Our optics group aligns fibres, lenses and probes by hand and loses the setting each time someone reaches over the table. We need a three-axis positioning stage with piezo drives, set roughly by hand and then trimmed from outside the enclosure.

1. Travel of at least 11 mm on each of three square axes, two level and one upright.
2. Remote steps of 40 nm or less. Our controllers stand up to 1.8 m away and give a 120 V sawtooth at up to 2 kHz through a four-pin modular (4P4C) socket.
3. Hand setting over the whole travel with the power off, at no more than 70 N mm.
4. The position must hold without power.
5. The payload hangs on the upright face. It weighs up to 20 N, with its centre of gravity within 25 mm of that face, and must be lifted.
6. The level axes must push 20 N one way against test pieces. Going back, they must overcome 1 N of drag from fibres.
7. Our fixtures have 40 mm square backs. They fasten with four M4 screws on a 13 mm square, entering up to 6 mm, or with a central M6 stud entering 4 mm.
8. It bolts to tables with M6 holes on a 25 mm grid, with two bolts.
9. It stays within a 140 mm cube at every setting and weighs no more than 1 kg, leads excluded.
10. Each adjuster must come off and leave a mount for a 9.5 mm micrometer shank.
11. Users will force a knob at the end of travel. 0.2 N m must not break or shift anything.
12. It works in room air and is wiped with isopropanol.
13. We need 400 stages a year. The maker is a precision machine shop. It will not build casting or stamping dies for this number, and assembly is by hand.

---

**What the loads come to**

1. **Lifting.** The upright axis raises 20 N of payload, about 1.5 N of its own moving weight and up to 6.5 N of return spring, against up to 2.4 N of ball drag: 30 N. A level axis pushes 20 N plus up to 10 N of spring and the same drag: 32 N.

2. **Overhang.** The upright face stands 36 mm from the centre of the level slides and the payload's centre another 25 mm out. On ball rows 24 mm apart, the middle slide sees 20/2 ± 20 × 61/24 N: 61 N down on one row and 41 N up on the other. The guides must hold against lift.

**Guiding three axes in a small cube**

3. **Ball slides, not dovetails.** A greased dovetail of the same spread would drag with 0.15 × (61 + 41) = 15 N, more than the spring can pull back. I use two rows of six 3.5 mm balls in gothic-arch grooves. Each ball touches at four points, at 45 degrees, so a row carries load down, up and sideways. The worst ball, on the lowest slide, takes about 20/12 + 20 × 64 × 11.5/740 = 22 N from the payload (740 mm² is the sum of the squared ball distances).

4. **One slide, used three times.** Two slides lie crossed on the base. The third stands on the back of a wedge bracket. Each is 40 × 40 × 16 mm and travels 13 mm. Body and platform are 440C at 58 HRC, because the balls would dent soft steel. Balls are bought in gauges 0.001 mm apart and matched to each pair of plates, 0.002 to 0.003 mm over, so the grinding need not hold the preload alone.

5. **Actuators beside the slides.** Anvil to knob end is 69.6 mm. In line above the upright slide, that would reach 45 + 40.5 + 69.6 = 155 mm, over the 140 mm limit. Beside it, the top is at 126.5 mm. The price is yaw. With a test piece pushed at the payload's centre, 61 mm out on the other side, the middle slide sees 20 × 94.8 + 10 × 33.8 = 2,230 N mm, or about 35 N on the worst ball.

**Getting 40 nm from a stack that moves 3.6 µm**

6. **Turn a screw; do not push the platform.** A stack that dragged the platform directly would step by its full 3.6 µm, and friction alone would have to hold the payload. Instead, two threaded jaws grip a screw from opposite sides. The stack shears them slowly and friction turns the screw; a fast edge snaps them back and inertia leaves the screw where it is.

7. **A 1/4-80 thread.** One stroke turns the screw by 0.0036/6.35 rad. With a lead of 0.3175 mm that is 29 nm before slip. M6 × 1 would give 95 nm. The lead angle is 0.9 degrees against a friction angle near 10, so the thread locks itself. The price is 40 knob turns for 12.7 mm.

8. **35 N on the jaws.** At a friction of 0.15 the screw needs 0.58 N mm per newton, so 32 N takes 19 N mm. The jaws give 2 × 35 × 3.07 × 0.173 = 37 N mm. More grip would make the knob stiff, since hand setting slips the screw through the jaws.

9. **The thrust bypasses the jaws.** It runs from the ball tip through the screw, a brass fixed nut (the shank), its ring nut and the holder to the platform. The jaws carry torque only, and a rubber pad in the housing takes their reaction.

**Returning, stopping and surviving the user**

10. **A spring in each slide.** The screw only pushes. An extension spring in the central channel pulls the platform back and keeps the ball on its anvil. The level springs pull 4 to 10 N. The upright one pulls 2 to 6.5 N, since weight helps it.

11. **Forced knob.** 200 N mm / 0.58 mm is about 340 N; I size for 370 N. Holder and push block are 17-4PH, cut from aged bar so that no heat treatment follows the reaming. A 2 mm pin takes the thrust on each, at 370/3.14 = 118 MPa of shear, so the two class 12.9 M2 screws only have to clamp each part and keep it from cocking.

12. **The end stop.** An M2.5 screw head under the platform runs in a closed slot of the body: 17.5 − 4.5 = 13 mm of travel.

**Meeting the table, the fixture and the mass**

13. **Aluminium base and bracket.** Together they fill about 66 cm³. In steel they would add some 340 g and break the 1 kg limit.

14. **Fixture threads.** The platform's deck is 4.4 mm thick. M4 tips pass through it, so the rib beneath is sunk to leave 0.7 mm under a screw that enters 6 mm.

**Making, at 400 stages (1,200 slides and actuators) a year**

- Base, bracket, housing, cover: milled 6061, the last two anodised; pockets have round corners.
- Body, platform: milled and tapped soft, hardened, ground. Grooves run out at both ends so the wheel can pass.
- Holder, push block: milled 17-4PH.
- Shank, ring nut, drive screw, tip collar, spring posts, contact screw: turned.
- Knob: sawn from knurled rod, drilled and tapped.
- Jaw frame: milled brass, then wire-eroded; every slit runs straight through.
- Clamp spring and ball cages: laser-cut strip; the spring is then bent.
- Return springs: coiled. Restraint pad: moulded in nitrile rubber. Cable joint: potted in polyurethane.
- Bought: piezo stacks, balls, pins, screws, nuts, and 2.1 m leads with their plugs.

**Assembly**

1. Bond the spring posts and fit the stop screw. Match balls to each pair of plates.
2. Lay in the spring, set the platform on, feed balls and cages in from the end, hook the spring and fit the body's ball stop screws.
3. Cement the stack into the jaw frame while a jig holds the frame stretched. Press the tip collar on the screw, bond in its ball, and glue the pad in the housing.
4. Bond shank to cover, run in the greased screw through shank and jaws, splice and pot the lead, fit the clamp spring, then housing and knob.
5. Screw the lowest slide to the base. Pushing the platform to each stop bares two mounting screws at a time; the platform's ball stop screws go in afterwards. Add its holder, push block and actuator.
6. Do the same for the second slide, across the first, then the bracket and the upright slide, squaring each.
7. Set and lock the contact screws. Measure travel and step.

**Check against the brief**

1. Travel: met, 13 mm per axis. Squareness is set at assembly and is to be tested.
2. Step: 29 nm before slip; to be tested under load. There is no position sensor, and steps vary with load and direction. The 2.1 m lead and its plug meet the controller.
3. Hand torque: about 37 + 19 = 56 N mm at full push; to be tested, as it follows friction.
4. Holding: met by the self-locking thread for loads toward the anvil. The other way only the spring holds, so a pull of more than about 4 N can lift a level platform off its anvil.
5. Payload: lifting needs 30.4 N × 0.58 = 18 N mm of the 37 available; to be tested.
6. Push: 19 of 37 N mm; to be tested. Return: the weakest spring pull is 4 N and the preloaded balls may drag with 2.4 N, leaving 1.6 N; to be tested. After 1 N for the fibres, 0.6 N is left for the stage's own leads, three of them on the lowest slide, so they must be looped and tied to pull with less. Balls chosen too large could stall it.
7. Fixtures: met. The M6 thread is only 4.4 mm deep.
8. Table: met, with slots 50.4 and 75.4 mm apart. The lowest actuator covers two slots and must come off while that bolt goes in.
9. Size: met, 127 × 107 × 129 mm swept over all travels, with the screws drawn back as far as they go. Mass: met, about 0.9 kg.
10. Micrometer mount: met, a 9.53 mm split bore.
11. Forced knob: missed. The pins and mounts are sized for it, but above about 125 N the ball dents the anvil, which shifts the setting; the anvil is replaceable. The M2.5 stop screw takes the same force and is to be tested. So is the press fit of the tip collar, which takes the force when a knob is wound outward. The stop also lies 50 mm from the screw, so 370 N puts 18 N m of yaw on the balls and may mark the races. Before release the knob must get a clutch that slips at 60 to 70 N mm, which is above the 56 of hand setting and holds the thrust to 70 / 0.58 = 120 N. Its spring and friction faces have still to be worked out. The screw's end is plain, because a key socket there would bypass the clutch. Both limits follow friction, so hand setting at full push and the anvil are to be checked with the clutch fitted, as are size and step. Until then, users should be told not to force the knob.
12. Environment: met with stainless steel, aluminium, brass and zinc-flaked screws. Nothing is sealed, so it is wiped, not washed. Protection against shock is missed: the 120 V joint is sleeved and potted, but the housing is not earthed. A damaged stack lead could make bare metal live and give someone a shock, so the metal of each actuator, knob included, must be earthed before release. Whether the controller's socket has an earthed pin for this has to be found out; a separate wire would add drag to the slide. The knob is reached only through greased threads and its clutch, so its earthing is to be measured.
13. Volume: met without casting or stamping dies.

The changes named in points 11 and 12 are not yet in the model: it has no clutch in the knob and no earthing of the actuators.

design.py (build123d, millimetres) builds the pieces and their assembly, and ends with product, the parts list, where each made piece names the folder of its shop programs. Its other words: bodies: what moves as one, the first standing still; order: each copy with the way it comes from, and how far; show: about six seconds of the product at work; stands: false if it is held, hung or bolted down; mounted: what a wall, door or bench holds; carries: the load of its use; yearly: how many are made in a year; spec: the ratings, loads, sizes and flows of such a product; tolerances: datums, sizes and fits that matter, by piece.

FILE: design.py
"""Three-axis ball slide stage with piezo screw actuators."""
from math import cos, radians, sin, sqrt, tan

from build123d import *


# Threads: diameter -> pitch; 6.35 is 1/4-80 and 9.5 is 3/8-40
PITCH = {2: 0.4, 2.5: 0.45, 3: 0.5, 4: 0.7, 6: 1, 6.35: 25.4 / 80, 9.5: 25.4 / 40}
CLEAR = {2: 2.4, 2.5: 2.9, 4: 4.5}
SINK = {2: (4.4, 2.2), 2.5: (5, 2.7), 4: (7.5, 4.1)}  # counterbores: diameter, depth
CAP_HEAD = {2: (3.8, 1.5), 2.5: (4.5, 2), 3: (5.5, 2.5), 4: (7, 3)}  # diameter, key
PAN_D, EDGE = 4, 0.3

# Slide: x along the travel toward the knob, actuator on -y, z up from the body's underside
SIDE, SLIDE_H, TRAVEL = 40, 16, 13
HALF = SIDE / 2
FLANGE_H, RIB_W, RIB_H, CHANNEL_W = 5.2, 23, 10.8, 9
LEG_Z, SPAN_W, DECK_Z = 6, 25, 11.6
ROOT_R = 0.5  # inside corners are rounded for the quench
BALL_D, BALL_Y, BALL_Z, BALLS, BALL_PITCH = 3.5, 12, 8.4, 6, 4.6
ARCH_R, LEAD_IN = 0.54 * BALL_D, 0.25  # form-ground flanks of the gothic arch, and the chamfer at its ends
ARCH_SHIFT = (ARCH_R - BALL_D / 2) / sqrt(2)
CAGE_L, CAGE_W, CAGE_T, CAGE_HOLE = 30, 5.4, 0.5, 3.7
RIB_STOP_Y, LEG_STOP_Y, END_TAP = 8.7, 15.3, 4
END_HOLE_Y, BODY_END_Z, DECK_END_Z = 6, 2.6, 13.8
STACK_GRID, HARD_TAP, SOFT_TAP = 32, 4.6, 6.6  # M2 stacking screws
LOAD_GRID = 13
TIP_ROOM, TIP_ROOM_R = 1.5, 2.3  # the rib is sunk where the tips of the load's M4 screws pass
POST_X, POST_D, POST_L, POST_NECK, POST_GROOVE = 17, 2.6, 5.8, 1.6, 0.8
POST_HOLE, POST_FOOT, POST_FOOT_L = 2, 1.95, 4  # bonded, down to its shoulder
STOP_M, STOP_Y, STOP_TAP, STOP_SLOT_W, STOP_FLOOR = 2.5, 16, 5.5, 4.9, 3.1  # a screw head in a slot ends the travel
STOP_D = CAP_HEAD[STOP_M][0]
# Springs: outer diameter, wire, coils, free length, initial tension
RETURN_SPRING = (5.8, 0.65, 26, 25.5, 2)  # 4 to 10 N on the level slides
UPRIGHT_SPRING = (5, 0.55, 26, 24, 0)  # wound open; 2 to 6.5 N on the upright slide, where weight pulls the same way
SPRING_Z = (FLANGE_H + DECK_Z) / 2

# Actuator holder and push block, in the slide's frame
AXIS_Y, AXIS_Z = -33.8, 8
BAR_T = 5
HOLDER_X, ARM_X, ARM_TIP, ARM_H = -14.5, (9, 17), -39.7, 12.7
ARM_TOP, ARM_BOTTOM = AXIS_Z + ARM_H / 2, AXIS_Z - ARM_H / 2
HOLDER_BAR_Z, JAW_RELIEF, SLIT_W, TIP_CHAMFER = 9.8, 0.8, 0.8, 1
HOLDER_FILLET = 3.2  # under the bar
HOLDER_BORE = 9.53  # for a 3/8 inch micrometer shank
CLAMP_AT = (13, -24.2)
HOLDER_SCREWS = [(-10.8, 12.1), (2.8, 12.1)]
PUSH_X, PUSH_END, PUSH_TIP, PUSH_NECK = (-20, -14.4), -0.3, -38, -29.6
PUSH_BOTTOM, PUSH_BAR_TOP, PUSH_TOP, PUSH_FILLET, PUSH_CHAMFER = 1.2, 5.4, 11.7, 2, 0.8
PUSH_SCREWS = [(-11.2, 3.3), (-2.8, 3.3)]
PIN_D, PIN_L, PIN_HOLE = 2, 5, 2.05  # a pin between the two screws of holder and block takes the thrust
HOLDER_PIN, PUSH_PIN = [((a[0] + b[0]) / 2, -HALF, a[1]) for a, b in (HOLDER_SCREWS, PUSH_SCREWS)]
ANVIL_X, CONTACT_D, CONTACT_L, NUT_H = -8.6, 3, 16, 2.4
CONTACT_KEY, CONTACT_KEY_DEPTH = 1.5, 1.8

# Actuator: z along the screw toward the knob, x toward the housing's tail
SCREW_D, SCREW_L, JOURNAL_D = 6.35, 67.8, 5.97
LEAD = PITCH[SCREW_D]
TIP_D, TIP_SEAT, TIP_OUT = 4, 4.05, 1.8
COLLAR_D, COLLAR_H, COLLAR_Z = 8, 1.8, 0.9
COLLAR_BORE, COLLAR_SEAT = 5.5, 5.54  # pressed on up to the thread's shoulder
KNOB_D, KNOB_H, KNOB_BORE, KNURLS, KNURL_DEPTH = 15.8, 4.6, 6, 72, 0.25
DIMPLE_D, DIMPLE_AT, SET_SCREW_ANGLE, SET_SCREW_L = 1.6, (0, 6), 125, 4
SHANK_D, SHANK_L, SHANK_THREAD_L, SHOULDER_D, SHOULDER_H = 9.5, 12.5, 5.2, 12, 5.2
SPIGOT_D, SPIGOT_H, SHANK_CLEAR, COVER_BORE = 8.95, 3.6, 6.6, 9
NUT_Z = 0.8  # the shank's thread begins here, clear of the clamp and the ring nut
RING_D, RING_H, NOTCH_W, NOTCH_DEPTH = 13, 3.2, 1.5, 0.8
CASE_W, CASE_TAIL, CASE_H, CASE_R, CASE_EDGE, WALL = 14.8, 23.8, 13.6, 3.3, 1, 1.2
CASE_HOLE, VENT_X, VENT_L, VENT_W = 7.4, 12.5, 11.6, 2
COVER_T, SEAT_D, SEAT_H, BOSS_X, BOSS_D, BOSS_H = 0.8, 13.6, 1.4, 13.9, 9.8, 5
LIP_H, LIP_PLAY, WELL_D, WELL_FLOOR = 1.5, 0.05, 7.8, -4.8
PORT_W, PORT_H, PORT_Z = 5.8, 3.2, -3.1
CABLE_W, CABLE_T = 4.5, 2.3
POTTING_TOP, SPLICE_Y, LEADS_D, LEADS_R = 1, -0.5, 2, 2.5
SEAM = SHOULDER_H + SEAT_H + COVER_T  # from the holder's face to the housing's rim
FRAME_W, FRAME_TAIL, FRAME_T, FRAME_Z, MOUTH = 9.8, 21.8, 7, 3.9, 4.4  # jaw frame
FRAME_SLIT, FLEXURE, STRETCH_D, STRETCH_X = 0.6, 1.4, 1.2, (7.4, 17.4)
FLEXURE_X = FRAME_TAIL - FLEXURE - FRAME_SLIT / 2
LEAF_X, LEAF_Y, LEAF_T = (3.4, 8.8), 2.8, 0.4  # one jaw hangs on a leaf, so that it follows the screw and spares the stack
SLIT_PATH = [(-FRAME_W / 2, 0), (0, 0), (LEAF_X[0], 1.4), (LEAF_X[0], LEAF_Y), (LEAF_X[1], LEAF_Y),
             (15.8, -2.6), (FLEXURE_X, -2.6), (FLEXURE_X, 3)]
PIEZO_X, PIEZO_L, PIEZO_W, PIEZO_H = 12.4, 5, 2, 3  # 0.0036 of stroke at 120 V, less the slip, is a step under 30 nm
WINDOW_L, WINDOW_H = PIEZO_L + 0.1, 4  # takes the longest stack; filled epoxy makes up the rest
STRETCH = 0.05  # the window is held so much longer to tap the jaws and to cement the stack: 80 N of preload
CLIP_T, CLIP_W, CLIP_R, CLIP_ARC, CLIP_FREE = 0.4, 10, 5.4, 64, 14  # clamp spring: 35 N on the jaws gives 37 N mm
CLIP_FLAT, HOOK_R, HOOK_ARC, HOOK_L, HOOK_BITE = 0.5, 1.6, 71, 0.9, 0.2
PAD_X, CHEEK_X, CHEEK_H, CHEEK_BITE = 5.5, (18.4, 20.8), 6, 0.2
PAD_PLAY = 0.3  # the screw's thread sets the frame's height, within half a lead
PAD_T = CASE_H - WALL - FRAME_Z - FRAME_T - PAD_PLAY

# Base plate and angle bracket
BASE_L, BASE_W, BASE_H, BASE_R, BASE_STEP, BASE_PAD = 92.5, 50.8, 13, 5, 0.5, 39
SLOT_X, SLOT_RUN, SLOT_W = (-37.7, -25.2, 25.2, 37.7), 37.5, 7  # for table holes M6 at 25
RECESS_W, RECESS_FLOOR = 10.6, 6
WEDGE_H, WEDGE_TOE, WEDGE_WALL, POCKET_W, POCKET_R = 40.5, 6.5, 7.7, 28, 6.2
RELIEF_W, RELIEF_H = 20.6, 0.5
RELIEF_L, RELIEF_R = 9, 4
X_SET = -1.6


def square(side):
    return [(i * side / 2, j * side / 2) for i, j in ((-1, -1), (1, -1), (1, 1), (-1, 1))]


def end_points(end, y, z):
    return [(end * HALF, -y, z), (end * HALF, y, z)]


def facing(point, way):
    return Plane(origin=point, z_dir=way).location


LEFT, RIGHT, FRONT, BACK, DOWN, UP = (-1, 0, 0), (1, 0, 0), (0, -1, 0), (0, 1, 0), (0, 0, -1), (0, 0, 1)
STANDING, HANGING = (Align.CENTER, Align.CENTER, Align.MIN), (Align.CENTER, Align.CENTER, Align.MAX)


def block(x, y, z, mode=Mode.ADD):
    with Locations((x[0], y[0], z[0])):
        Box(x[1] - x[0], y[1] - y[0], z[1] - z[0], align=Align.MIN, mode=mode)


def drill(points, way, d, depth):
    with Locations(*[facing(p, way) for p in points]):
        Cylinder(d / 2, depth, align=HANGING, mode=Mode.SUBTRACT)


def tap_blind(points, way, d, depth):
    drill(points, way, d, depth)
    drill(points, way, d - PITCH[d], depth + 2 * PITCH[d])


def counterbore(points, d, depth):
    drill(points, UP, CLEAR[d], depth)
    drill(points, UP, *SINK[d])


def countersink(points, way, d):
    with Locations(*[facing(p, way) for p in points]):
        Cone(0, d / 2, d / 2, align=HANGING, mode=Mode.SUBTRACT)


def pin_seat(point):
    drill([point], BACK, PIN_D, PIN_L / 2)
    drill([point], BACK, PIN_D - 0.2, PIN_L / 2 + 1)


def spring_length(wire):
    return 2 * POST_X + POST_NECK + wire


def raceways():
    """Section of both ball tracks: four arcs each, which touch the ball at 45 degrees."""
    with BuildSketch() as arch:
        Circle(BALL_D)
        for centre in square(2 * ARCH_SHIFT):
            with Locations(centre):
                Circle(ARCH_R, mode=Mode.INTERSECT)
    with BuildSketch(Plane.YZ) as tracks:
        with Locations((-BALL_Y, BALL_Z), (BALL_Y, BALL_Z)):
            add(arch.sketch)
    return tracks.sketch


def case_outline(inset=0):
    with BuildSketch() as outline:
        Rectangle(CASE_TAIL - inset, CASE_W - 2 * inset, align=(Align.MIN, Align.CENTER))
        fillet(outline.vertices().group_by(Axis.X)[-1], CASE_R - inset)
        Circle(CASE_W / 2 - inset)
    return outline.sketch


def clip_line():
    """Middle line of half the clamp spring, and the inner corner of its hook's tip."""
    with BuildLine() as line:
        back = JernArc((-CLIP_R - CLIP_T / 2, 0), (0, 1), CLIP_R + CLIP_T / 2, -CLIP_ARC)
        flat = Line(back @ 1, back @ 1 + (back % 1) * CLIP_FLAT)
        hook = JernArc(flat @ 1, flat % 1, HOOK_R + CLIP_T / 2, -HOOK_ARC)
        tip = Line(hook @ 1, hook @ 1 + (hook % 1) * HOOK_L)
    return line.wire(), tip @ 1 + (tip % 1).rotate(Axis.Z, -90) * CLIP_T / 2


def frame_slit():
    """Leaves two jaws, joined by the flexure at the tail."""
    with BuildSketch() as slit:
        with BuildLine():
            Polyline(SLIT_PATH)
            offset(amount=FRAME_SLIT / 2)
        make_face()
    return slit.sketch


def frame_gaps():
    """A vee on each jaw for the spring, the mouth, and the notch behind the leaf."""
    hook = clip_line()[1]
    with BuildSketch() as gaps:
        with Locations(Pos(hook) * Rot(Z=45) * Pos(HOOK_BITE, -HOOK_BITE / 2)):
            Rectangle(HOOK_R, HOOK_R, align=Align.MIN)
        mirror(about=Plane.XZ)
        with Locations((LEAF_X[0] + FRAME_SLIT / 2, 0)):
            Rectangle(FRAME_W, MOUTH, align=(Align.MAX, Align.CENTER))
        with Locations((sum(LEAF_X) / 2, LEAF_Y + FRAME_SLIT / 2 + LEAF_T)):
            RectangleRounded(LEAF_X[1] - LEAF_X[0] + FRAME_SLIT, 2, FRAME_SLIT / 2, align=(Align.CENTER, Align.MIN))
    return gaps.sketch


def make_base_plate():
    with BuildPart() as p:
        with BuildSketch():
            RectangleRounded(BASE_L, BASE_W, BASE_R)
        extrude(amount=BASE_H - BASE_STEP)
        Box(BASE_PAD, BASE_W, BASE_H, align=STANDING)
        Box(BASE_PAD, BASE_W, BASE_STEP, align=STANDING, mode=Mode.SUBTRACT)
        for width, floor in ((SLOT_W, 0), (RECESS_W, RECESS_FLOOR)):
            with BuildSketch(Plane.XY.offset(floor)):
                with Locations(*[(x, 0) for x in SLOT_X]):
                    SlotCenterToCenter(SLOT_RUN, width, rotation=90)
            extrude(amount=BASE_H, mode=Mode.SUBTRACT)
        tap_blind([(x, y, BASE_H) for x, y in square(STACK_GRID)], UP, 2, SOFT_TAP)
    return p.part


WEDGE = [(-HALF, 0), (HALF, 0), (HALF, WEDGE_H), (HALF - WEDGE_TOE, WEDGE_H), (-HALF, WEDGE_TOE)]
WEDGE_TAPS = [(x, HALF, WEDGE_H - HALF + z) for x, z in square(STACK_GRID)]


def make_angle_bracket():
    with BuildPart() as p:
        with BuildSketch(Plane.YZ):
            Polygon(*WEDGE, align=None)
        extrude(amount=HALF, both=True)
        chamfer(p.faces().filter_by(Axis.X).edges(), EDGE)
        with BuildSketch(Plane.XY.offset(WEDGE_WALL)):
            with Locations((0, HALF - WEDGE_WALL)):
                RectangleRounded(POCKET_W, 2 * SIDE, POCKET_R, align=(Align.CENTER, Align.MAX))
        extrude(amount=WEDGE_H, mode=Mode.SUBTRACT)
        with BuildSketch():
            with Locations((0, -HALF), (0, HALF)):
                RectangleRounded(RELIEF_W, 2 * RELIEF_L, RELIEF_R)
        extrude(amount=RELIEF_H, mode=Mode.SUBTRACT)
        counterbore([(x, y, WEDGE_WALL) for x, y in square(LOAD_GRID)], 4, WEDGE_WALL)
        tap_blind(WEDGE_TAPS, BACK, 2, SOFT_TAP)
    return p.part


def make_slide_body():
    tracks = raceways()
    with BuildPart() as p:
        Box(SIDE, SIDE, FLANGE_H, align=STANDING)
        chamfer(p.edges().group_by(Axis.Z)[0], EDGE)
        Box(SIDE, RIB_W, RIB_H, align=STANDING)
        with BuildSketch(Plane.XY.offset(RIB_H - TIP_ROOM)):
            RectangleRounded(LOAD_GRID + TRAVEL + 2 * TIP_ROOM_R, LOAD_GRID + 2 * TIP_ROOM_R, TIP_ROOM_R)
        extrude(amount=TIP_ROOM, mode=Mode.SUBTRACT)
        fillet(p.edges(Select.LAST).group_by(Axis.Z)[0], ROOT_R)
        with Locations((0, 0, FLANGE_H)):
            Box(SIDE, CHANNEL_W, RIB_H, align=STANDING, mode=Mode.SUBTRACT)
        fillet(p.edges().filter_by(Axis.X).filter_by_position(Axis.Z, FLANGE_H - EDGE, FLANGE_H + EDGE).sort_by(Axis.Y)[1:-1], ROOT_R)
        with BuildSketch(Plane.XY.offset(STOP_FLOOR)):
            with Locations((0, STOP_Y)):
                SlotOverall(TRAVEL + STOP_D, STOP_SLOT_W)
        extrude(amount=FLANGE_H, mode=Mode.SUBTRACT)
        fillet(p.edges(Select.LAST).group_by(Axis.Z)[0], ROOT_R)
        extrude(tracks, amount=HALF, both=True, mode=Mode.SUBTRACT)
        counterbore([(x, y, FLANGE_H) for x, y in square(STACK_GRID)], 2, FLANGE_H)
        drill([(-POST_X, 0, 0)], DOWN, POST_HOLE, FLANGE_H)
        for end in (-1, 1):
            countersink(end_points(end, BALL_Y, BALL_Z), (end, 0, 0), BALL_D + 2 * LEAD_IN)
            tap_blind(end_points(end, RIB_STOP_Y, BALL_Z), (end, 0, 0), 2, END_TAP)
            tap_blind(end_points(end, END_HOLE_Y, BODY_END_Z), (end, 0, 0), 2.5, END_TAP)
        tap_blind([(x, -HALF, z) for x, z in PUSH_SCREWS], FRONT, 2, HARD_TAP)
        drill([PUSH_PIN], FRONT, PIN_HOLE, PIN_L / 2 + EDGE)
    return p.part


def make_platform():
    tracks = raceways()
    with BuildPart() as p:
        block((-HALF, HALF), (-HALF, HALF), (LEG_Z, SLIDE_H))
        chamfer(p.edges().group_by(Axis.Z)[-1], EDGE)
        Box(SIDE, SPAN_W, DECK_Z, align=STANDING, mode=Mode.SUBTRACT)
        fillet(p.edges().filter_by(Axis.X).group_by(Axis.Z)[1], ROOT_R)
        extrude(tracks, amount=HALF, both=True, mode=Mode.SUBTRACT)
        deck = SLIDE_H - DECK_Z
        drill([(x, y, SLIDE_H) for x, y in square(LOAD_GRID)], UP, 4, deck)  # M4 for the load, whose screws may enter 6
        drill([(0, 0, SLIDE_H)], UP, 6, deck)  # M6 for an optical post, whose stud may enter 4.4
        tap_blind([(x, y, SLIDE_H) for x, y in square(STACK_GRID)], UP, 2, HARD_TAP)
        drill([(POST_X, 0, SLIDE_H)], UP, POST_HOLE, deck)
        tap_blind([(0, STOP_Y, LEG_Z)], DOWN, STOP_M, STOP_TAP)
        for end in (-1, 1):
            countersink(end_points(end, BALL_Y, BALL_Z), (end, 0, 0), BALL_D + 2 * LEAD_IN)
            tap_blind(end_points(end, LEG_STOP_Y, BALL_Z), (end, 0, 0), 2, END_TAP)
            tap_blind(end_points(end, END_HOLE_Y, DECK_END_Z), (end, 0, 0), 2.5, END_TAP)
        tap_blind([(x, -HALF, z) for x, z in HOLDER_SCREWS], FRONT, 2, HARD_TAP)
        drill([HOLDER_PIN], FRONT, PIN_HOLE, PIN_L / 2 + EDGE)
    return p.part


BALL_X = [(i - (BALLS - 1) / 2) * BALL_PITCH for i in range(BALLS)]


def make_ball_cage():
    with BuildPart() as p:
        with BuildSketch():
            RectangleRounded(CAGE_L, CAGE_W, CAGE_T)
            with Locations(*[(x, 0) for x in BALL_X]):
                Circle(CAGE_HOLE / 2, mode=Mode.SUBTRACT)
        extrude(amount=CAGE_T / 2, both=True)
    return p.part


def make_spring_post():
    with BuildPart() as p:
        Cylinder(POST_D / 2, POST_L, align=STANDING)
        chamfer(p.edges().sort_by(Axis.Z)[-1], EDGE)
        Cylinder(POST_FOOT / 2, POST_FOOT_L, align=HANGING)
        with BuildSketch(Plane.XY.offset(SPRING_Z - FLANGE_H)):
            Circle(POST_D)
            Circle(POST_NECK / 2, mode=Mode.SUBTRACT)
        extrude(amount=POST_GROOVE / 2, both=True, mode=Mode.SUBTRACT)
    return p.part


def extension_spring(outer, wire):
    """Each of its loops lies in the groove of a post."""
    length, loop = spring_length(wire), outer - wire
    with BuildPart() as p:
        with Locations((0, 0, length / 2)):
            Cylinder(outer / 2, length - 2 * loop)
            Hole(outer / 2 - wire)
        with BuildSketch(Plane.XZ):
            with Locations((0, length / 2)):
                SlotCenterToCenter(length - loop, outer - 0.2, rotation=90)
                SlotCenterToCenter(length - loop, loop - wire, rotation=90, mode=Mode.SUBTRACT)
        extrude(amount=wire / 2, both=True)
    return p.part


def make_return_spring():
    return extension_spring(*RETURN_SPRING[:2])


def make_upright_spring():
    return extension_spring(*UPRIGHT_SPRING[:2])


def make_actuator_holder():
    """Rides on the platform; a screw across the slit squeezes the shank."""
    with BuildPart() as p:
        with BuildSketch(Plane.XZ.offset(HALF)) as root:
            Polygon((HOLDER_X, ARM_TOP), (HOLDER_X, HOLDER_BAR_Z), (ARM_X[0], HOLDER_BAR_Z),
                    (ARM_X[0], ARM_BOTTOM), (ARM_X[1], ARM_BOTTOM), (ARM_X[1], ARM_TOP), align=None)
            fillet(root.vertices().sort_by_distance((ARM_X[0], HOLDER_BAR_Z))[0], HOLDER_FILLET)
        extrude(amount=BAR_T)
        block(ARM_X, (ARM_TIP, -HALF), (ARM_BOTTOM, ARM_TOP))
        chamfer(p.edges().filter_by(Axis.X).group_by(Axis.Y)[0], TIP_CHAMFER)
        block((0, HALF), (-HALF - JAW_RELIEF, -HALF), (0, HOLDER_BAR_Z), Mode.SUBTRACT)
        block((0, HALF), (AXIS_Y, -HALF), (AXIS_Z - SLIT_W / 2, AXIS_Z + SLIT_W / 2), Mode.SUBTRACT)
        drill([(ARM_X[1], AXIS_Y, AXIS_Z)], RIGHT, HOLDER_BORE, ARM_X[1] - ARM_X[0])
        counterbore([(*CLAMP_AT, ARM_TOP)], 2.5, ARM_H / 2)
        drill([(*CLAMP_AT, ARM_TOP)], UP, 2.5, ARM_H)
        drill([(x, -HALF, z) for x, z in HOLDER_SCREWS], BACK, CLEAR[2], BAR_T)
        pin_seat(HOLDER_PIN)
    return p.part


def make_push_block():
    """Stands on the body and carries the contact screw that the ball tip bears on."""
    with BuildPart() as p:
        with BuildSketch(Plane.YZ.offset(PUSH_X[0])) as arm:
            Polygon((PUSH_TIP, PUSH_BOTTOM), (-HALF, PUSH_BOTTOM), (-HALF, PUSH_BAR_TOP),
                    (PUSH_NECK, PUSH_BAR_TOP), (PUSH_NECK, PUSH_TOP), (PUSH_TIP, PUSH_TOP), align=None)
            chamfer([v for v in arm.vertices() if v.X < AXIS_Y or v.Y > AXIS_Z], PUSH_CHAMFER)
            fillet(arm.vertices().sort_by_distance((PUSH_NECK, PUSH_BAR_TOP))[0], PUSH_FILLET)
        extrude(amount=PUSH_X[1] - PUSH_X[0])
        block((PUSH_X[0], PUSH_END), (-HALF - BAR_T, -HALF), (PUSH_BOTTOM, PUSH_BAR_TOP))
        drill([(PUSH_X[1], AXIS_Y, AXIS_Z)], RIGHT, CONTACT_D, PUSH_X[1] - PUSH_X[0])
        drill([(x, -HALF, z) for x, z in PUSH_SCREWS], BACK, CLEAR[2], BAR_T)
        pin_seat(PUSH_PIN)
    return p.part


def make_contact_screw():
    """The anvil: hardened, and lapped at the end that the ball turns on."""
    with BuildPart() as p:
        Cylinder(CONTACT_D / 2, CONTACT_L, align=HANGING)
        chamfer(p.edges().filter_by(GeomType.CIRCLE), EDGE)
        drill([(0, 0, 0)], UP, CONTACT_KEY + 0.05, CONTACT_KEY_DEPTH + 0.6)
        socket(CONTACT_KEY, 0, CONTACT_KEY_DEPTH)
    return p.part


def make_housing():
    outside, inside = case_outline(), case_outline(WALL)
    with BuildPart() as p:
        extrude(outside, amount=CASE_H)
        fillet(p.edges().group_by(Axis.Z)[-1], CASE_EDGE)
        extrude(inside, amount=CASE_H - WALL, mode=Mode.SUBTRACT)
        with BuildSketch():
            Circle(CASE_HOLE / 2)
            with Locations((VENT_X, 0)):
                SlotOverall(VENT_L, VENT_W)
        extrude(amount=CASE_H, mode=Mode.SUBTRACT)
    return p.part


def make_cover():
    plate, lip = case_outline(), case_outline(WALL + LIP_PLAY)
    with BuildPart() as p:
        extrude(plate, amount=-COVER_T)
        extrude(lip, amount=LIP_H)
        with Locations((0, 0, -COVER_T)):
            Cylinder(SEAT_D / 2, SEAT_H, align=HANGING)
        with Locations((BOSS_X, 0, -COVER_T)):
            Cylinder(BOSS_D / 2, BOSS_H, align=HANGING)
        chamfer(p.edges().group_by(Axis.Z)[0], EDGE)
        Hole(COVER_BORE / 2)
        drill([(BOSS_X, 0, LIP_H)], UP, WELL_D, LIP_H - WELL_FLOOR)
        with BuildSketch(Plane.XZ):
            with Locations((BOSS_X, PORT_Z)):
                SlotOverall(PORT_W, PORT_H)
        extrude(amount=BOSS_D, mode=Mode.SUBTRACT)
    return p.part


def make_potting():
    """Anchors the cable's jacket in the boss, lines the port and buries the splice."""
    with BuildPart() as p:
        with Locations((0, 0, WELL_FLOOR)):
            Cylinder(WELL_D / 2, POTTING_TOP - WELL_FLOOR, align=STANDING)
        with BuildSketch(Plane((0, 0, PORT_Z), x_dir=RIGHT, z_dir=FRONT)):
            SlotOverall(PORT_W, PORT_H)
        extrude(amount=BOSS_D)
        Cylinder(BOSS_D / 2, CASE_H, mode=Mode.INTERSECT)
        splice = Plane((0, SPLICE_Y, PORT_Z), x_dir=RIGHT, z_dir=FRONT)
        with BuildSketch(splice):
            SlotOverall(CABLE_W, CABLE_T)
        extrude(amount=BOSS_D, mode=Mode.SUBTRACT)
        with BuildLine() as leads:
            bend = RadiusArc((0, 0), (LEADS_R, LEADS_R), -LEADS_R)
            Line(bend @ 1, (LEADS_R, BOSS_D))
        with BuildSketch(splice):
            Circle(LEADS_D / 2)
        sweep(path=Pos(splice.origin) * (Plane.YZ * leads.wire()), mode=Mode.SUBTRACT)
    return p.part


def make_shank():
    """The fixed nut, which takes all the thrust."""
    with BuildPart() as p:
        Cylinder(SHANK_D / 2, SHANK_L, align=HANGING)
        Cylinder(SHOULDER_D / 2, SHOULDER_H, align=STANDING)
        Cylinder(SPIGOT_D / 2, SHOULDER_H + SPIGOT_H, align=STANDING)
        rims = p.edges().filter_by(GeomType.CIRCLE).sort_by(Axis.Z)
        chamfer([rims[0], rims[-1]], EDGE)
        Hole(SCREW_D / 2)
        drill([(0, 0, -SHANK_L)], DOWN, SHANK_CLEAR, SHANK_L + NUT_Z)
    return p.part


def make_ring_nut():
    with BuildPart() as p:
        Cylinder(RING_D / 2, RING_H, align=STANDING)
        chamfer(p.edges().filter_by(GeomType.CIRCLE), EDGE)
        Hole(SHANK_D / 2)
        with BuildSketch():
            with PolarLocations(RING_D / 2, 2):
                SlotOverall(2 * NOTCH_DEPTH, NOTCH_W)
        extrude(amount=RING_H, mode=Mode.SUBTRACT)
    return p.part


THREAD_Z = (COLLAR_Z + COLLAR_H, SCREW_L - KNOB_H)
SEAT_DEPTH = TIP_D / 2 - TIP_OUT + TIP_D / 2 / sin(radians(59))  # the ball bottoms in the drill's cone


def make_drive_screw():
    with BuildPart() as p:
        Cylinder(COLLAR_SEAT / 2, THREAD_Z[0], align=STANDING)
        with Locations((0, 0, THREAD_Z[0])):
            Cylinder(SCREW_D / 2, THREAD_Z[1] - THREAD_Z[0], align=STANDING)
        with Locations((0, 0, THREAD_Z[1])):
            Cylinder(JOURNAL_D / 2, KNOB_H, align=STANDING)
        rims = p.edges().filter_by(GeomType.CIRCLE).sort_by(Axis.Z)
        chamfer([rims[0], rims[-1]], EDGE)
        with BuildSketch(Plane.XZ):
            r = TIP_SEAT / 2
            Polygon((0, 0), (r, 0), (r, SEAT_DEPTH - r / tan(radians(59))), (0, SEAT_DEPTH), align=None)
        revolve(mode=Mode.SUBTRACT)
    return p.part


def make_tip_collar():
    with BuildPart() as p:
        Cylinder(COLLAR_D / 2, COLLAR_H, align=STANDING)
        Hole(COLLAR_BORE / 2)
    return p.part


SET_WAY = Vector(cos(radians(SET_SCREW_ANGLE)), sin(radians(SET_SCREW_ANGLE)), 0)
KNURL = [tuple(Vector(KNOB_D / 2 - i % 2 * KNURL_DEPTH, 0).rotate(Axis.Z, i * 180 / KNURLS))[:2] for i in range(2 * KNURLS)]


def make_knob():
    with BuildPart() as p:
        Cylinder(KNOB_D / 2 + EDGE, KNOB_H, align=STANDING)
        chamfer(p.edges().filter_by(GeomType.CIRCLE), 2 * EDGE)
        with BuildSketch():
            Polygon(*KNURL, align=None)
        extrude(amount=KNOB_H, mode=Mode.INTERSECT)
        Hole(KNOB_BORE / 2)
        drill([(*DIMPLE_AT, KNOB_H)], UP, DIMPLE_D, EDGE)
        drill([SET_WAY * KNOB_D / 2 + (0, 0, KNOB_H / 2)], SET_WAY, 2.5, KNOB_D / 2)
    return p.part


def make_jaw_frame():
    """The stack shears the two threaded jaws: slowly to turn the screw, quickly to slip back on it."""
    slit, gaps = frame_slit(), frame_gaps()
    with BuildPart() as p:
        with BuildSketch():
            Rectangle(FRAME_TAIL, FRAME_W, align=(Align.MIN, Align.CENTER))
            Circle(FRAME_W / 2)
            add(slit, mode=Mode.SUBTRACT)
            add(gaps, mode=Mode.SUBTRACT)
        extrude(amount=FRAME_T)
        Hole(SCREW_D / 2)
        drill([(x, 0, FRAME_T) for x in STRETCH_X], UP, STRETCH_D, FRAME_T)
        with Locations((PIEZO_X, 0, FRAME_T / 2)):
            Box(WINDOW_L, FRAME_W, WINDOW_H, mode=Mode.SUBTRACT)
    return p.part


def make_clamp_spring():
    line = clip_line()[0]
    with BuildPart() as p:
        with BuildSketch(Plane.XZ):
            with Locations((-CLIP_R - CLIP_T / 2, 0)):
                Rectangle(CLIP_T, CLIP_W)
        sweep(path=line)
        mirror(about=Plane.XZ)
    return p.part


def make_restraint_pad():
    """A saddle in the housing: its cheeks pinch the jaw frame's tail and take the torque, its back shuts the slot."""
    with BuildPart() as p:
        block(CHEEK_X, (WALL - CASE_W / 2, CASE_W / 2 - WALL), (-CHEEK_H, PAD_T))
        block(CHEEK_X, (CHEEK_BITE - FRAME_W / 2, FRAME_W / 2 - CHEEK_BITE), (-CHEEK_H, 0), Mode.SUBTRACT)
        chamfer(p.edges().filter_by(Axis.X).group_by(Axis.Z)[0].sort_by(Axis.Y)[1:-1], 2 * EDGE)
        block((PAD_X, CHEEK_X[1]), (-FRAME_W / 2, FRAME_W / 2), (0, PAD_T))
    return p.part


# Bought parts
def socket(key, top, depth):
    extrude(Face(Wire.make_polygon([Vector(key / sqrt(3), 0, top).rotate(Axis.Z, a) for a in range(0, 360, 60)])),
            amount=depth, dir=DOWN, mode=Mode.SUBTRACT)


def make_cap_screw(d, length):
    head, key = CAP_HEAD[d]
    with BuildPart() as p:
        Cylinder(head / 2, d, align=STANDING)
        chamfer(p.edges().sort_by(Axis.Z)[-1], d / 10)
        Cylinder(d / 2, length, align=HANGING)
        socket(key, d, 0.55 * d)
    return p.part


def make_pan_screw():
    with BuildPart() as p:
        Cylinder(PAN_D / 2, 1.6, align=STANDING)
        fillet(p.edges().sort_by(Axis.Z)[-1], 0.95)
        Cylinder(1, 3, align=HANGING)
        with Locations(Pos(0, 0, 1.6), Pos(0, 0, 1.6) * Rot(Z=90)):
            Box(2.1, 0.5, 1, align=HANGING, mode=Mode.SUBTRACT)
    return p.part


def make_set_screw(d, length):
    with BuildPart() as p:
        Cylinder(d / 2, length, align=HANGING)
        chamfer(p.edges().sort_by(Axis.Z)[0], 0.12 * d)
        socket(d / 2, 0, 0.6 * d)
    return p.part


def make_lock_nut():
    with BuildPart() as p:
        with BuildSketch():
            RegularPolygon(5.5 / 2, 6, major_radius=False)
            Circle(1.5, mode=Mode.SUBTRACT)
        extrude(amount=NUT_H)
    return p.part


def make_thrust_pin():
    with BuildPart() as p:
        Cylinder(PIN_D / 2, PIN_L, align=STANDING)
        chamfer(p.edges().filter_by(GeomType.CIRCLE), PIN_D / 10)
    return p.part


def make_ball(d):
    with BuildPart() as p:
        Sphere(d / 2)
    return p.part


def make_piezo_stack():
    with BuildPart() as p:
        Box(PIEZO_L, PIEZO_W, PIEZO_H)
    return p.part


# Places: the slides from the base upward, and on each its actuator
BRACKET = Pos(X_SET, 0, BASE_H + 2 * SLIDE_H)
BODIES = [Pos(0, 0, BASE_H) * Rot(Z=-90), Pos(0, 0, BASE_H + SLIDE_H),
          BRACKET * Plane((0, HALF, WEDGE_H - HALF), x_dir=UP, z_dir=BACK).location]
SETTINGS, RING_TURNS = [0, X_SET, 0], [-90, -135, -20]
PLATFORMS = [body * Pos(s, 0, 0) for body, s in zip(BODIES, SETTINGS)]
ON_AXIS = Plane((0, AXIS_Y, AXIS_Z), x_dir=FRONT, z_dir=RIGHT).location
ROWS = [body * Pos(s / 2, y, BALL_Z) * Rot(X=90) for body, s in zip(BODIES, SETTINGS) for y in (-BALL_Y, BALL_Y)]
SHANKS = [platform * ON_AXIS * Pos(0, 0, ARM_X[1]) for platform in PLATFORMS]
CASES = [shank * Pos(0, 0, SEAM) for shank in SHANKS]
SCREWS = [body * ON_AXIS * Pos(0, 0, ANVIL_X + TIP_OUT) for body in BODIES]
KNOBS = [screw * Pos(0, 0, SCREW_L - KNOB_H) for screw in SCREWS]
FRAME_MID = FRAME_Z + FRAME_T / 2
STACK_SEATS = [Pos(x, y, FLANGE_H - SINK[2][1]) for x, y in square(STACK_GRID)]


def ball_stops(y):
    return [facing(p, (end, 0, 0)) for end in (-1, 1) for p in end_points(end, y, BALL_Z)]


def hooked(spring):
    return Plane((-spring_length(spring[1]) / 2, 0, SPRING_Z), x_dir=BACK, z_dir=RIGHT).location

if __name__ == "__main__":
    body, platform, cage, post = make_slide_body(), make_platform(), make_ball_cage(), make_spring_post()
    spring, holder, push = make_return_spring(), make_actuator_holder(), make_push_block()
    housing, cover, shank, ring = make_housing(), make_cover(), make_shank(), make_ring_nut()
    screw, collar, knob, frame = make_drive_screw(), make_tip_collar(), make_knob(), make_jaw_frame()
    clip, pad, piezo, potting = make_clamp_spring(), make_restraint_pad(), make_piezo_stack(), make_potting()
    ball, tip, pan, nut = make_ball(BALL_D), make_ball(TIP_D), make_pan_screw(), make_lock_nut()
    m2x6, m2x8, m25x4, m25x8, m4x8 = [make_cap_screw(*size) for size in ((2, 6), (2, 8), (2.5, 4), (2.5, 8), (4, 8))]
    contact, grub, pin = make_contact_screw(), make_set_screw(2.5, SET_SCREW_L), make_thrust_pin()
    grub_seat = facing(SET_WAY * (JOURNAL_D / 2 + SET_SCREW_L) + (0, 0, KNOB_H / 2), SET_WAY)
    assembly = Compound(children=[
        Location() * make_base_plate(),  # Base plate-1
        BRACKET * make_angle_bracket(),  # Angle bracket-1
        *[BRACKET * Pos(x, y, WEDGE_WALL - SINK[4][1]) * m4x8 for x, y in square(LOAD_GRID)],  # Bracket screw
        *[at * body for at in BODIES],  # Slide body
        *[at * seat * m2x8 for at in BODIES[::2] for seat in STACK_SEATS],  # Mounting screw
        *[BODIES[1] * seat * m2x6 for seat in STACK_SEATS],  # Stacking screw
        *[at * platform for at in PLATFORMS],  # Platform
        *[at * cage for at in ROWS],  # Ball cage
        *[at * Pos(x, 0, 0) * ball for at in ROWS for x in BALL_X],  # Ball
        *[at * seat * pan for at in BODIES for seat in ball_stops(RIB_STOP_Y)],  # Body end screw
        *[at * seat * pan for at in PLATFORMS for seat in ball_stops(LEG_STOP_Y)],  # Platform end screw
        *[at * Pos(-POST_X, 0, FLANGE_H) * post for at in BODIES],  # Spring post
        *[at * facing((POST_X, 0, DECK_Z), DOWN) * post for at in PLATFORMS],  # Spring post
        *[at * facing((0, STOP_Y, LEG_Z), DOWN) * m25x4 for at in PLATFORMS],  # Stop screw
        *[at * hooked(RETURN_SPRING) * spring for at in BODIES[:2]],  # Return spring
        BODIES[2] * hooked(UPRIGHT_SPRING) * make_upright_spring(),  # Upright spring-1
        *[at * facing(PUSH_PIN, FRONT) * Pos(0, 0, -PIN_L / 2) * pin for at in BODIES],  # Thrust pin
        *[at * facing(HOLDER_PIN, FRONT) * Pos(0, 0, -PIN_L / 2) * pin for at in PLATFORMS],  # Thrust pin
        *[at * holder for at in PLATFORMS],  # Actuator holder
        *[at * facing((x, -HALF - BAR_T, z), FRONT) * m2x8 for at in PLATFORMS for x, z in HOLDER_SCREWS],  # Holder screw
        *[at * Pos(*CLAMP_AT, ARM_TOP - SINK[2.5][1]) * m25x8 for at in PLATFORMS],  # Clamp screw
        *[at * push for at in BODIES],  # Push block
        *[at * facing((x, -HALF - BAR_T, z), FRONT) * m2x8 for at in BODIES for x, z in PUSH_SCREWS],  # Block screw
        *[at * facing((ANVIL_X - CONTACT_L, AXIS_Y, AXIS_Z), LEFT) * contact for at in BODIES],  # Contact screw
        *[at * ON_AXIS * Pos(0, 0, PUSH_X[0] - NUT_H) * nut for at in BODIES],  # Lock nut
        *[at * shank for at in SHANKS],  # Shank
        *[at * ON_AXIS * Pos(0, 0, ARM_X[0] - RING_H) * Rot(Z=a) * ring for at, a in zip(PLATFORMS, RING_TURNS)],  # Ring nut
        *[at * cover for at in CASES],  # Cover
        *[at * Pos(BOSS_X, 0, 0) * potting for at in CASES],  # Potting
        *[at * housing for at in CASES],  # Housing
        *[at * Pos(0, 0, FRAME_Z) * frame for at in CASES],  # Jaw frame
        *[at * Pos(PIEZO_X, 0, FRAME_MID) * piezo for at in CASES],  # Piezo stack
        *[at * Pos(0, 0, (LIP_H + CASE_H - WALL) / 2) * clip for at in CASES],  # Clamp spring
        *[at * Pos(0, 0, CASE_H - WALL - PAD_T) * pad for at in CASES],  # Restraint pad
        *[at * screw for at in SCREWS],  # Drive screw
        *[at * Pos(0, 0, TIP_D / 2 - TIP_OUT) * tip for at in SCREWS],  # Ball tip
        *[at * Pos(0, 0, COLLAR_Z) * collar for at in SCREWS],  # Tip collar
        *[at * knob for at in KNOBS],  # Knob
        *[at * grub_seat * grub for at in KNOBS],  # Knob set screw
    ])


def made(name, material, finish, **more):
    return {name: {"folder": name.lower().replace(" ", "_"), "material": material, "finish": finish, **more}}


def thread(male, d, z0, z1):
    return {"male": male, "d": d, "pitch": PITCH[d], "from": [0, 0, z0], "to": [0, 0, z1]}


def point(place, *p):
    return [round(v, 3) for v in (place * Pos(*p)).position]


def way(place, *v):
    return [round(c, 3) for c in (place * Pos(*v)).position - place.position]


def copies(name, n, each):
    return [f"{name}-{(n - 1) * each + i + 1}" for i in range(each)]


def put(names, place, direction, travel=30, **more):
    return {"put": names, "from": way(place, *direction), "travel": travel, **more}


# The lead is bought whole
LEAD_KIND = "AWG24 black 600 V, core of a ready-made jacketed flat lead 2.1 m with 4P4C plug"
CABLE_WAYS = {
    "y": [[-49, -20, 33], [-50.5, -15, 38], [-54.5, -6, 42.5], [-65.5, 13, 46], [-77, 31, 44], [-87.5, 45, 39.5]],
    "x": [[20.5, -47.5, 50], [23, -47.5, 60.5], [27.5, -47.5, 68], [35.5, -47.5, 74.5], [46.5, -47.5, 79.5], [57.5, -47.5, 81.5]],
    "z": [[-51.5, 53, 85], [-57, 78, 80.5], [-61, 90, 77.5], [-66, 103, 73]]}
CABLE_L, LEADS_L, POTTED_Y = {"y": 89.5, "x": 63.5, "z": 76}, (6, 11), -2.5


def harness(n, a):
    """The stack's two leads are glued to the jaw frame's side, soldered to the cable's cores, sleeved, and potted in the boss."""
    case, (*bends, end) = CASES[n - 1], CABLE_WAYS[a]
    beside_frame = (FRAME_W + CASE_W - 2 * WALL) / 4
    return {
        "name": f"{a.upper()} drive", "after": f"@{a} motor",
        "ends": {
            "stack": {"on": f"Piezo stack-{n}", "by": "lead", "at": point(case, PIEZO_X, PIEZO_W / 2, FRAME_MID),
                      "out": way(case, *BACK), "row": way(case, *RIGHT), "pitch": 1},
            "well": {"by": "strip", "fitted_in_place": True, "body": f"{a} platform", "at": point(case, BOSS_X, SPLICE_Y, PORT_Z), "along": way(case, *FRONT),
                     "row": way(case, *RIGHT)},
            "controller": {"by": "open", "fitted_in_place": True, "body": f"{a} platform", "at": end,
                           "out": list((Vector(bends[-1]) - Vector(end)).normalized()), "row": way(case, *RIGHT)}},
        "holds": {"tack": {"by": "glue", "on": f"Jaw frame-{n}", "at": point(case, PIEZO_X, beside_frame, FRAME_Z + 0.7),
                           "along": way(case, *DOWN), "row": way(case, *RIGHT)},
                  "potting": {"by": "glue", "on": f"Potting-{n}", "at": point(case, BOSS_X, POTTED_Y, PORT_Z),
                              "along": way(case, *FRONT), "row": way(case, *RIGHT)}},
        "runs": [{"via": ["stack", LEADS_L[0], "tack", LEADS_L[1], point(case, BOSS_X, SPLICE_Y + LEADS_R, LIP_H),
                          point(case, BOSS_X, SPLICE_Y + LEADS_R, PORT_Z + 1), "well"], "dressed": True},
                 {"via": ["well", SPLICE_Y - POTTED_Y, "potting", CABLE_L[a], *bends, "controller"], "cover": "bonded"}],
        "wires": [[f"{a.upper()}_DRIVE", "stack.1", "well.1", "AWG32 PTFE red", 0.1],
                  [f"{a.upper()}_RETURN", "stack.2", "well.2", "AWG32 PTFE black", 0.1],
                  [f"{a.upper()}_DRIVE", "well.1", "controller.1", LEAD_KIND, 0.1],
                  [f"{a.upper()}_RETURN", "well.2", "controller.2", LEAD_KIND, 0.1]]}


def axis(n, a):
    """Bodies, joins, joints and the order of assembly of slide number n, which travels along a."""
    body, platform, case, setting = BODIES[n - 1], PLATFORMS[n - 1], CASES[n - 1], SETTINGS[n - 1]
    under = {"y": "frame", "x": "y platform", "z": "x platform"}[a]
    along, ends = way(body, *RIGHT), [-TRAVEL / 2 - setting, TRAVEL / 2 - setting]
    wound_out = (ANVIL_X + TIP_OUT + COLLAR_Z + COLLAR_H - (setting + ARM_X[1] - SHANK_L)) / LEAD * 360
    fixed_post, moving_post = f"Spring post-{n}", f"Spring post-{n + 3}"
    block_pin, holder_pin = f"Thrust pin-{n}", f"Thrust pin-{n + 3}"
    spring, sizes = ("Upright spring-1", UPRIGHT_SPRING) if a == "z" else (f"Return spring-{n}", RETURN_SPRING)
    hook_x = spring_length(sizes[1]) / 2
    feet = copies("Stacking screw", 1, 4) if a == "x" else copies("Mounting screw", (n + 1) // 2, 4)
    body_ends, platform_ends = copies("Body end screw", n, 4), copies("Platform end screw", n, 4)
    riders = ["Angle bracket-1", *copies("Bracket screw", 1, 4)] if a == "x" else []
    cages, balls = copies("Ball cage", n, 2), copies("Ball", n, 2 * BALLS)
    rows = {f"{a} row {k + 1}": [cage, *balls[k * BALLS:(k + 1) * BALLS]] for k, cage in enumerate(cages)}
    row_play = HALF - abs(setting) / 2 - BALL_X[-1] - sqrt((BALL_D / 2) ** 2 - (BALL_Y - RIB_STOP_Y - PAN_D / 2) ** 2)

    def own(*names):
        return [f"{name}-{n}" for name in names]

    def slid(to):
        """The platform is pushed to a stop to bare two of the screws that hold the body."""
        moved = {c: way(body, to, 0, 0) for c in own("Platform", "Stop screw") + [moving_post]}
        return moved | {c: way(body, to / 2, 0, 0) for c in cages + balls}

    return {
        "bodies": [
            (under, own("Slide body", "Push block", "Contact screw", "Lock nut")
             + [spring, fixed_post, block_pin] + feet + body_ends + copies("Block screw", n, 2)),
            (f"{a} platform", own("Platform", "Stop screw", "Actuator holder", "Clamp screw", "Shank", "Ring nut", "Cover",
                                  "Potting", "Housing", "Jaw frame", "Piezo stack", "Clamp spring", "Restraint pad")
             + [moving_post, holder_pin] + platform_ends + copies("Holder screw", n, 2) + riders),
            *rows.items(),
            (f"{a} screw", own("Drive screw", "Ball tip", "Tip collar", "Knob", "Knob set screw"))],
        "joins": [
            [fixed_post, *own("Slide body"), "glue"], [moving_post, *own("Platform"), "glue"],
            [block_pin, *own("Push block"), "press"], [holder_pin, *own("Actuator holder"), "press"],
            [*own("Actuator holder", "Shank"), "clamp"],
            [*own("Shank", "Cover"), "glue"], [*own("Cover", "Housing"), "glue"], [*own("Potting", "Cover"), "glue"],
            [*own("Piezo stack", "Jaw frame"), "glue"], [*own("Clamp spring", "Jaw frame"), "clamp"],
            [*own("Restraint pad", "Jaw frame"), "clamp"], [*own("Restraint pad", "Housing"), "glue"],
            [*own("Ball tip", "Drive screw"), "glue"], [*own("Tip collar", "Drive screw"), "press"],
            # These two are screwed home, and their glue is threadlocker
            [*own("Knob set screw", "Knob"), "glue"], [*own("Stop screw", "Platform"), "glue"]],
        "joints": [
            {"name": a, "type": "slide", "on": under, "moves": f"{a} platform",
             "at": point(body, 0, 0, BALL_Z), "axis": along, "range": ends},
            *[{"name": row, "type": "slide", "on": under, "moves": row, "at": point(body, 0, y, BALL_Z),
               "axis": along, "range": [-row_play, row_play]}
              for row, y in zip(rows, (-BALL_Y, BALL_Y))],
            {"name": f"{a} drive", "type": "screw", "on": f"{a} platform", "moves": f"{a} screw", "pitch": LEAD,
             "at": point(case, 0, 0, 0), "axis": way(body, *LEFT), "range": [wound_out, ends[1] / LEAD * 360],
             "holds_by": own("Jaw frame", "Drive screw")}],
        "stops": [*[{"joint": a, "at": e, "between": own("Stop screw", "Slide body")} for e in ends],
                  {"joint": f"{a} drive", "at": wound_out, "between": own("Tip collar", "Shank")}],
        "followers": [{"joint": a, "between": own("Ball tip", "Contact screw"), "toward": -1}],
        "springs": [{"copy": spring, "from": [under, point(body, -hook_x, 0, SPRING_Z)],
                     "to": [f"{a} platform", point(platform, hook_x, 0, SPRING_Z)]}],
        "order": [
            {"group": f"{a} deck", "steps": [
                {"put": own("Platform")}, put([moving_post], body, DOWN), put(own("Stop screw"), body, DOWN)]},
            # Each pair of plates is gauged, and takes the gauge of ball that is 0.002 to 0.003 over its races
            *[{"group": row, "steps": [{"put": held[:1]}, put(held[1:], body, BACK)]} for row, held in rows.items()],
            # The spring lies slack until the balls are in, and is then hooked on through the channel's end
            {"group": f"{a} slide", "steps": [
                {"put": own("Slide body")}, put([fixed_post], body, UP), put([spring], body, UP),
                put([f"@{a} deck"], body, UP),
                *[put([f"@{row}"], body, RIGHT, 45) for row in rows],
                put(body_ends[:2], body, LEFT), put(body_ends[2:], body, RIGHT)]},
            put([f"@{a} slide"], body, UP),
            put([feet[0], feet[3]], body, UP, aside=slid(ends[1])),
            put([feet[1], feet[2]], body, UP, aside=slid(ends[0])),
            put(platform_ends[:2], body, LEFT), put(platform_ends[2:], body, RIGHT),
            {"group": f"{a} holder", "steps": [{"put": own("Actuator holder")}, put([holder_pin], body, BACK)]},
            {"group": f"{a} block", "steps": [{"put": own("Push block")}, put([block_pin], body, BACK)]},
            # Both are squared, pushed against their pins the way the thrust goes, and screwed down with 0.55 N m
            put([f"@{a} holder"], body, FRONT), put(copies("Holder screw", n, 2), body, FRONT),
            put([f"@{a} block"], body, FRONT), put(copies("Block screw", n, 2), body, FRONT),
            # A jig centres the stack, and holds the frame stretched by its two holes until the cement has cured
            {"group": f"{a} motor", "steps": [{"put": own("Jaw frame")}, put(own("Piezo stack"), case, BACK)]},
            {"group": f"{a} spindle", "steps": [
                {"put": own("Drive screw")}, put(own("Tip collar"), case, DOWN), put(own("Ball tip"), case, DOWN)]},
            {"group": f"{a} hood", "steps": [{"put": own("Housing")}, put(own("Restraint pad"), case, DOWN)]},
            # The motor swings aside on the greased screw for splicing and potting; only on the screw does it take its spring
            {"group": f"{a} actuator", "steps": [
                {"put": own("Cover")}, put(own("Shank"), case, DOWN), put([f"@{a} spindle"], case, DOWN, 65),
                put([f"@{a} motor"], case, UP, 45), {"put": own("Potting"), "in_place": "poured"},
                put(own("Clamp spring"), case, UP, 45), put([f"@{a} hood"], case, UP, 45),
                put(own("Knob"), case, UP), put(own("Knob set screw"), case, SET_WAY)]},
            put([f"@{a} actuator"], case, UP, 40),
            {"put": own("Ring nut"), "path": [way(body, ANVIL_X - ARM_X[0] - setting - 1, 0, 0), way(body, 0, -HALF, 0)]},
            put(own("Clamp screw"), body, UP), put(own("Contact screw"), body, LEFT), put(own("Lock nut"), body, LEFT)],
        "harnesses": [harness(n, a)],
    }


AXES = Y, X, Z = [axis(n + 1, a) for n, a in enumerate("yxz")]


def every(key):
    return [entry for one in AXES for entry in one[key]]


product = {
    "name": "XYZ piezo screw positioning stage",
    "yearly": 400,
    "pieces": {
        **made("Base plate", "aluminium 6061-T6", "aluminium"),
        **made("Angle bracket", "aluminium 6061-T6", "aluminium"),
        **made("Slide body", "stainless steel 440C", "stainless steel"),
        **made("Platform", "stainless steel 440C", "stainless steel"),
        **made("Ball cage", "stainless steel 304", "stainless steel"),
        **made("Spring post", "stainless steel 303", "stainless steel"),
        **made("Return spring", "stainless steel 304", "stainless steel"),
        **made("Upright spring", "stainless steel 304", "stainless steel"),
        # Holder and block are cut from aged bar: a knob wound hard against the stop pushes with 370 N
        **made("Actuator holder", "stainless steel 17-4PH", "stainless steel"),
        **made("Push block", "stainless steel 17-4PH", "stainless steel", threads=[
            {"male": False, "d": CONTACT_D, "pitch": PITCH[CONTACT_D],
             "from": [PUSH_X[0], AXIS_Y, AXIS_Z], "to": [PUSH_X[1], AXIS_Y, AXIS_Z]}]),
        **made("Contact screw", "stainless steel 440C", "stainless steel", threads=[thread(True, CONTACT_D, -CONTACT_L, 0)]),
        **made("Housing", "aluminium 6061-T6", "#a5141a anodised aluminium"),
        **made("Cover", "aluminium 6061-T6", "#a5141a anodised aluminium"),
        **made("Shank", "brass C360", "brass", threads=[
            thread(False, SCREW_D, NUT_Z, SHOULDER_H + SPIGOT_H), thread(True, SHANK_D, -SHANK_L, SHANK_THREAD_L - SHANK_L)]),
        **made("Ring nut", "brass C360", "brass", threads=[thread(False, SHANK_D, 0, RING_H)]),
        **made("Drive screw", "stainless steel 303", "blackened steel", threads=[thread(True, SCREW_D, *THREAD_Z)]),
        **made("Tip collar", "stainless steel 303", "stainless steel"),
        **made("Knob", "aluminium 6061-T6", "aluminium"),
        **made("Jaw frame", "brass C360", "brass", threads=[thread(False, SCREW_D, 0, FRAME_T)]),
        **made("Clamp spring", "stainless spring steel 301", "stainless steel", flexible=True),
        **made("Restraint pad", "rubber NBR", "black rubber"),
        **made("Potting", "cast polyurethane", "black rubber"),
        "Piezo stack": {"bought": "multilayer piezo stack 2 x 3 x 5, length +-0.1, 150 V 0.09 uF 4.5 um, coated, with leads",
                        "material": "ceramic PZT", "finish": "green paint", "grams": 0.25},
        # Both sizes of ball are hardened stainless steel, the slides' of grade 5 in gauges 0.001 apart
        "Ball": {"bought": "BALL 3.5"},
        "Ball tip": {"bought": "BALL 4"},
        **{name: {"bought": size, "finish": "stainless steel"} for name, size in {
            "Bracket screw": "ISO4762 M4x8", "Mounting screw": "ISO4762 M2x8", "Stacking screw": "ISO4762 M2x6",
            "Thrust pin": "ISO2338 2x5", "Clamp screw": "ISO4762 M2.5x8",
            "Body end screw": "ISO7045 M2x3", "Platform end screw": "ISO7045 M2x3", "Lock nut": "ISO4032 M3",
            "Stop screw": "ISO4762 M2.5x4", "Knob set screw": "ISO4026 M2.5x4"}.items()},
        **{name: {"bought": "ISO4762 M2x8 12.9", "finish": "zinc steel"} for name in ("Holder screw", "Block screw")},  # zinc flake
    },
    "bodies": {name: [c for other, group in every("bodies") if other == name for c in group] for name, _ in every("bodies")},
    **{key: every(key) for key in ("joins", "joints", "stops", "followers", "springs", "harnesses")},
    "order": [{"put": ["Base plate-1"]}, *Y["order"], *X["order"],
              put(["Angle bracket-1"], BRACKET, UP), put(copies("Bracket screw", 1, 4), BRACKET, UP, 50),
              *Z["order"]],
    "show": [{"move": {f"{a} drive": mm / LEAD * 360, f"{a} row 1": mm / 2, f"{a} row 2": mm / 2}, "seconds": 1}
             for mm in (6, -4.5) for a in "xyz"],
    "tolerances": {"Drive screw": {"features": [{"at": [COLLAR_SEAT / 2, 0, COLLAR_Z + COLLAR_H / 2], "size": "h7"}]}},
    "stands": False,
    "mounted": ["Base plate-1"],
    "carries": [{"on": ["Platform-3"], "newtons": 22}, {"on": ["Angle bracket-1"], "newtons": 84}],
    "spec": {
        "grams": 900, "volts": 120, "watts": 1, "range_c": [10, 40],
        "mates": [["Base plate-1", "table holes M6", [0, 0, 0], [0, 0, -1]], ["Platform-3", "M4"], ["Platform-3", "M6"]],
        "work": [{"drive": f"{a} drive", "by": "motor", "out": a, "travel": 12.7, "newtons": 33, "rated": 37} for a in "xyz"]},
}
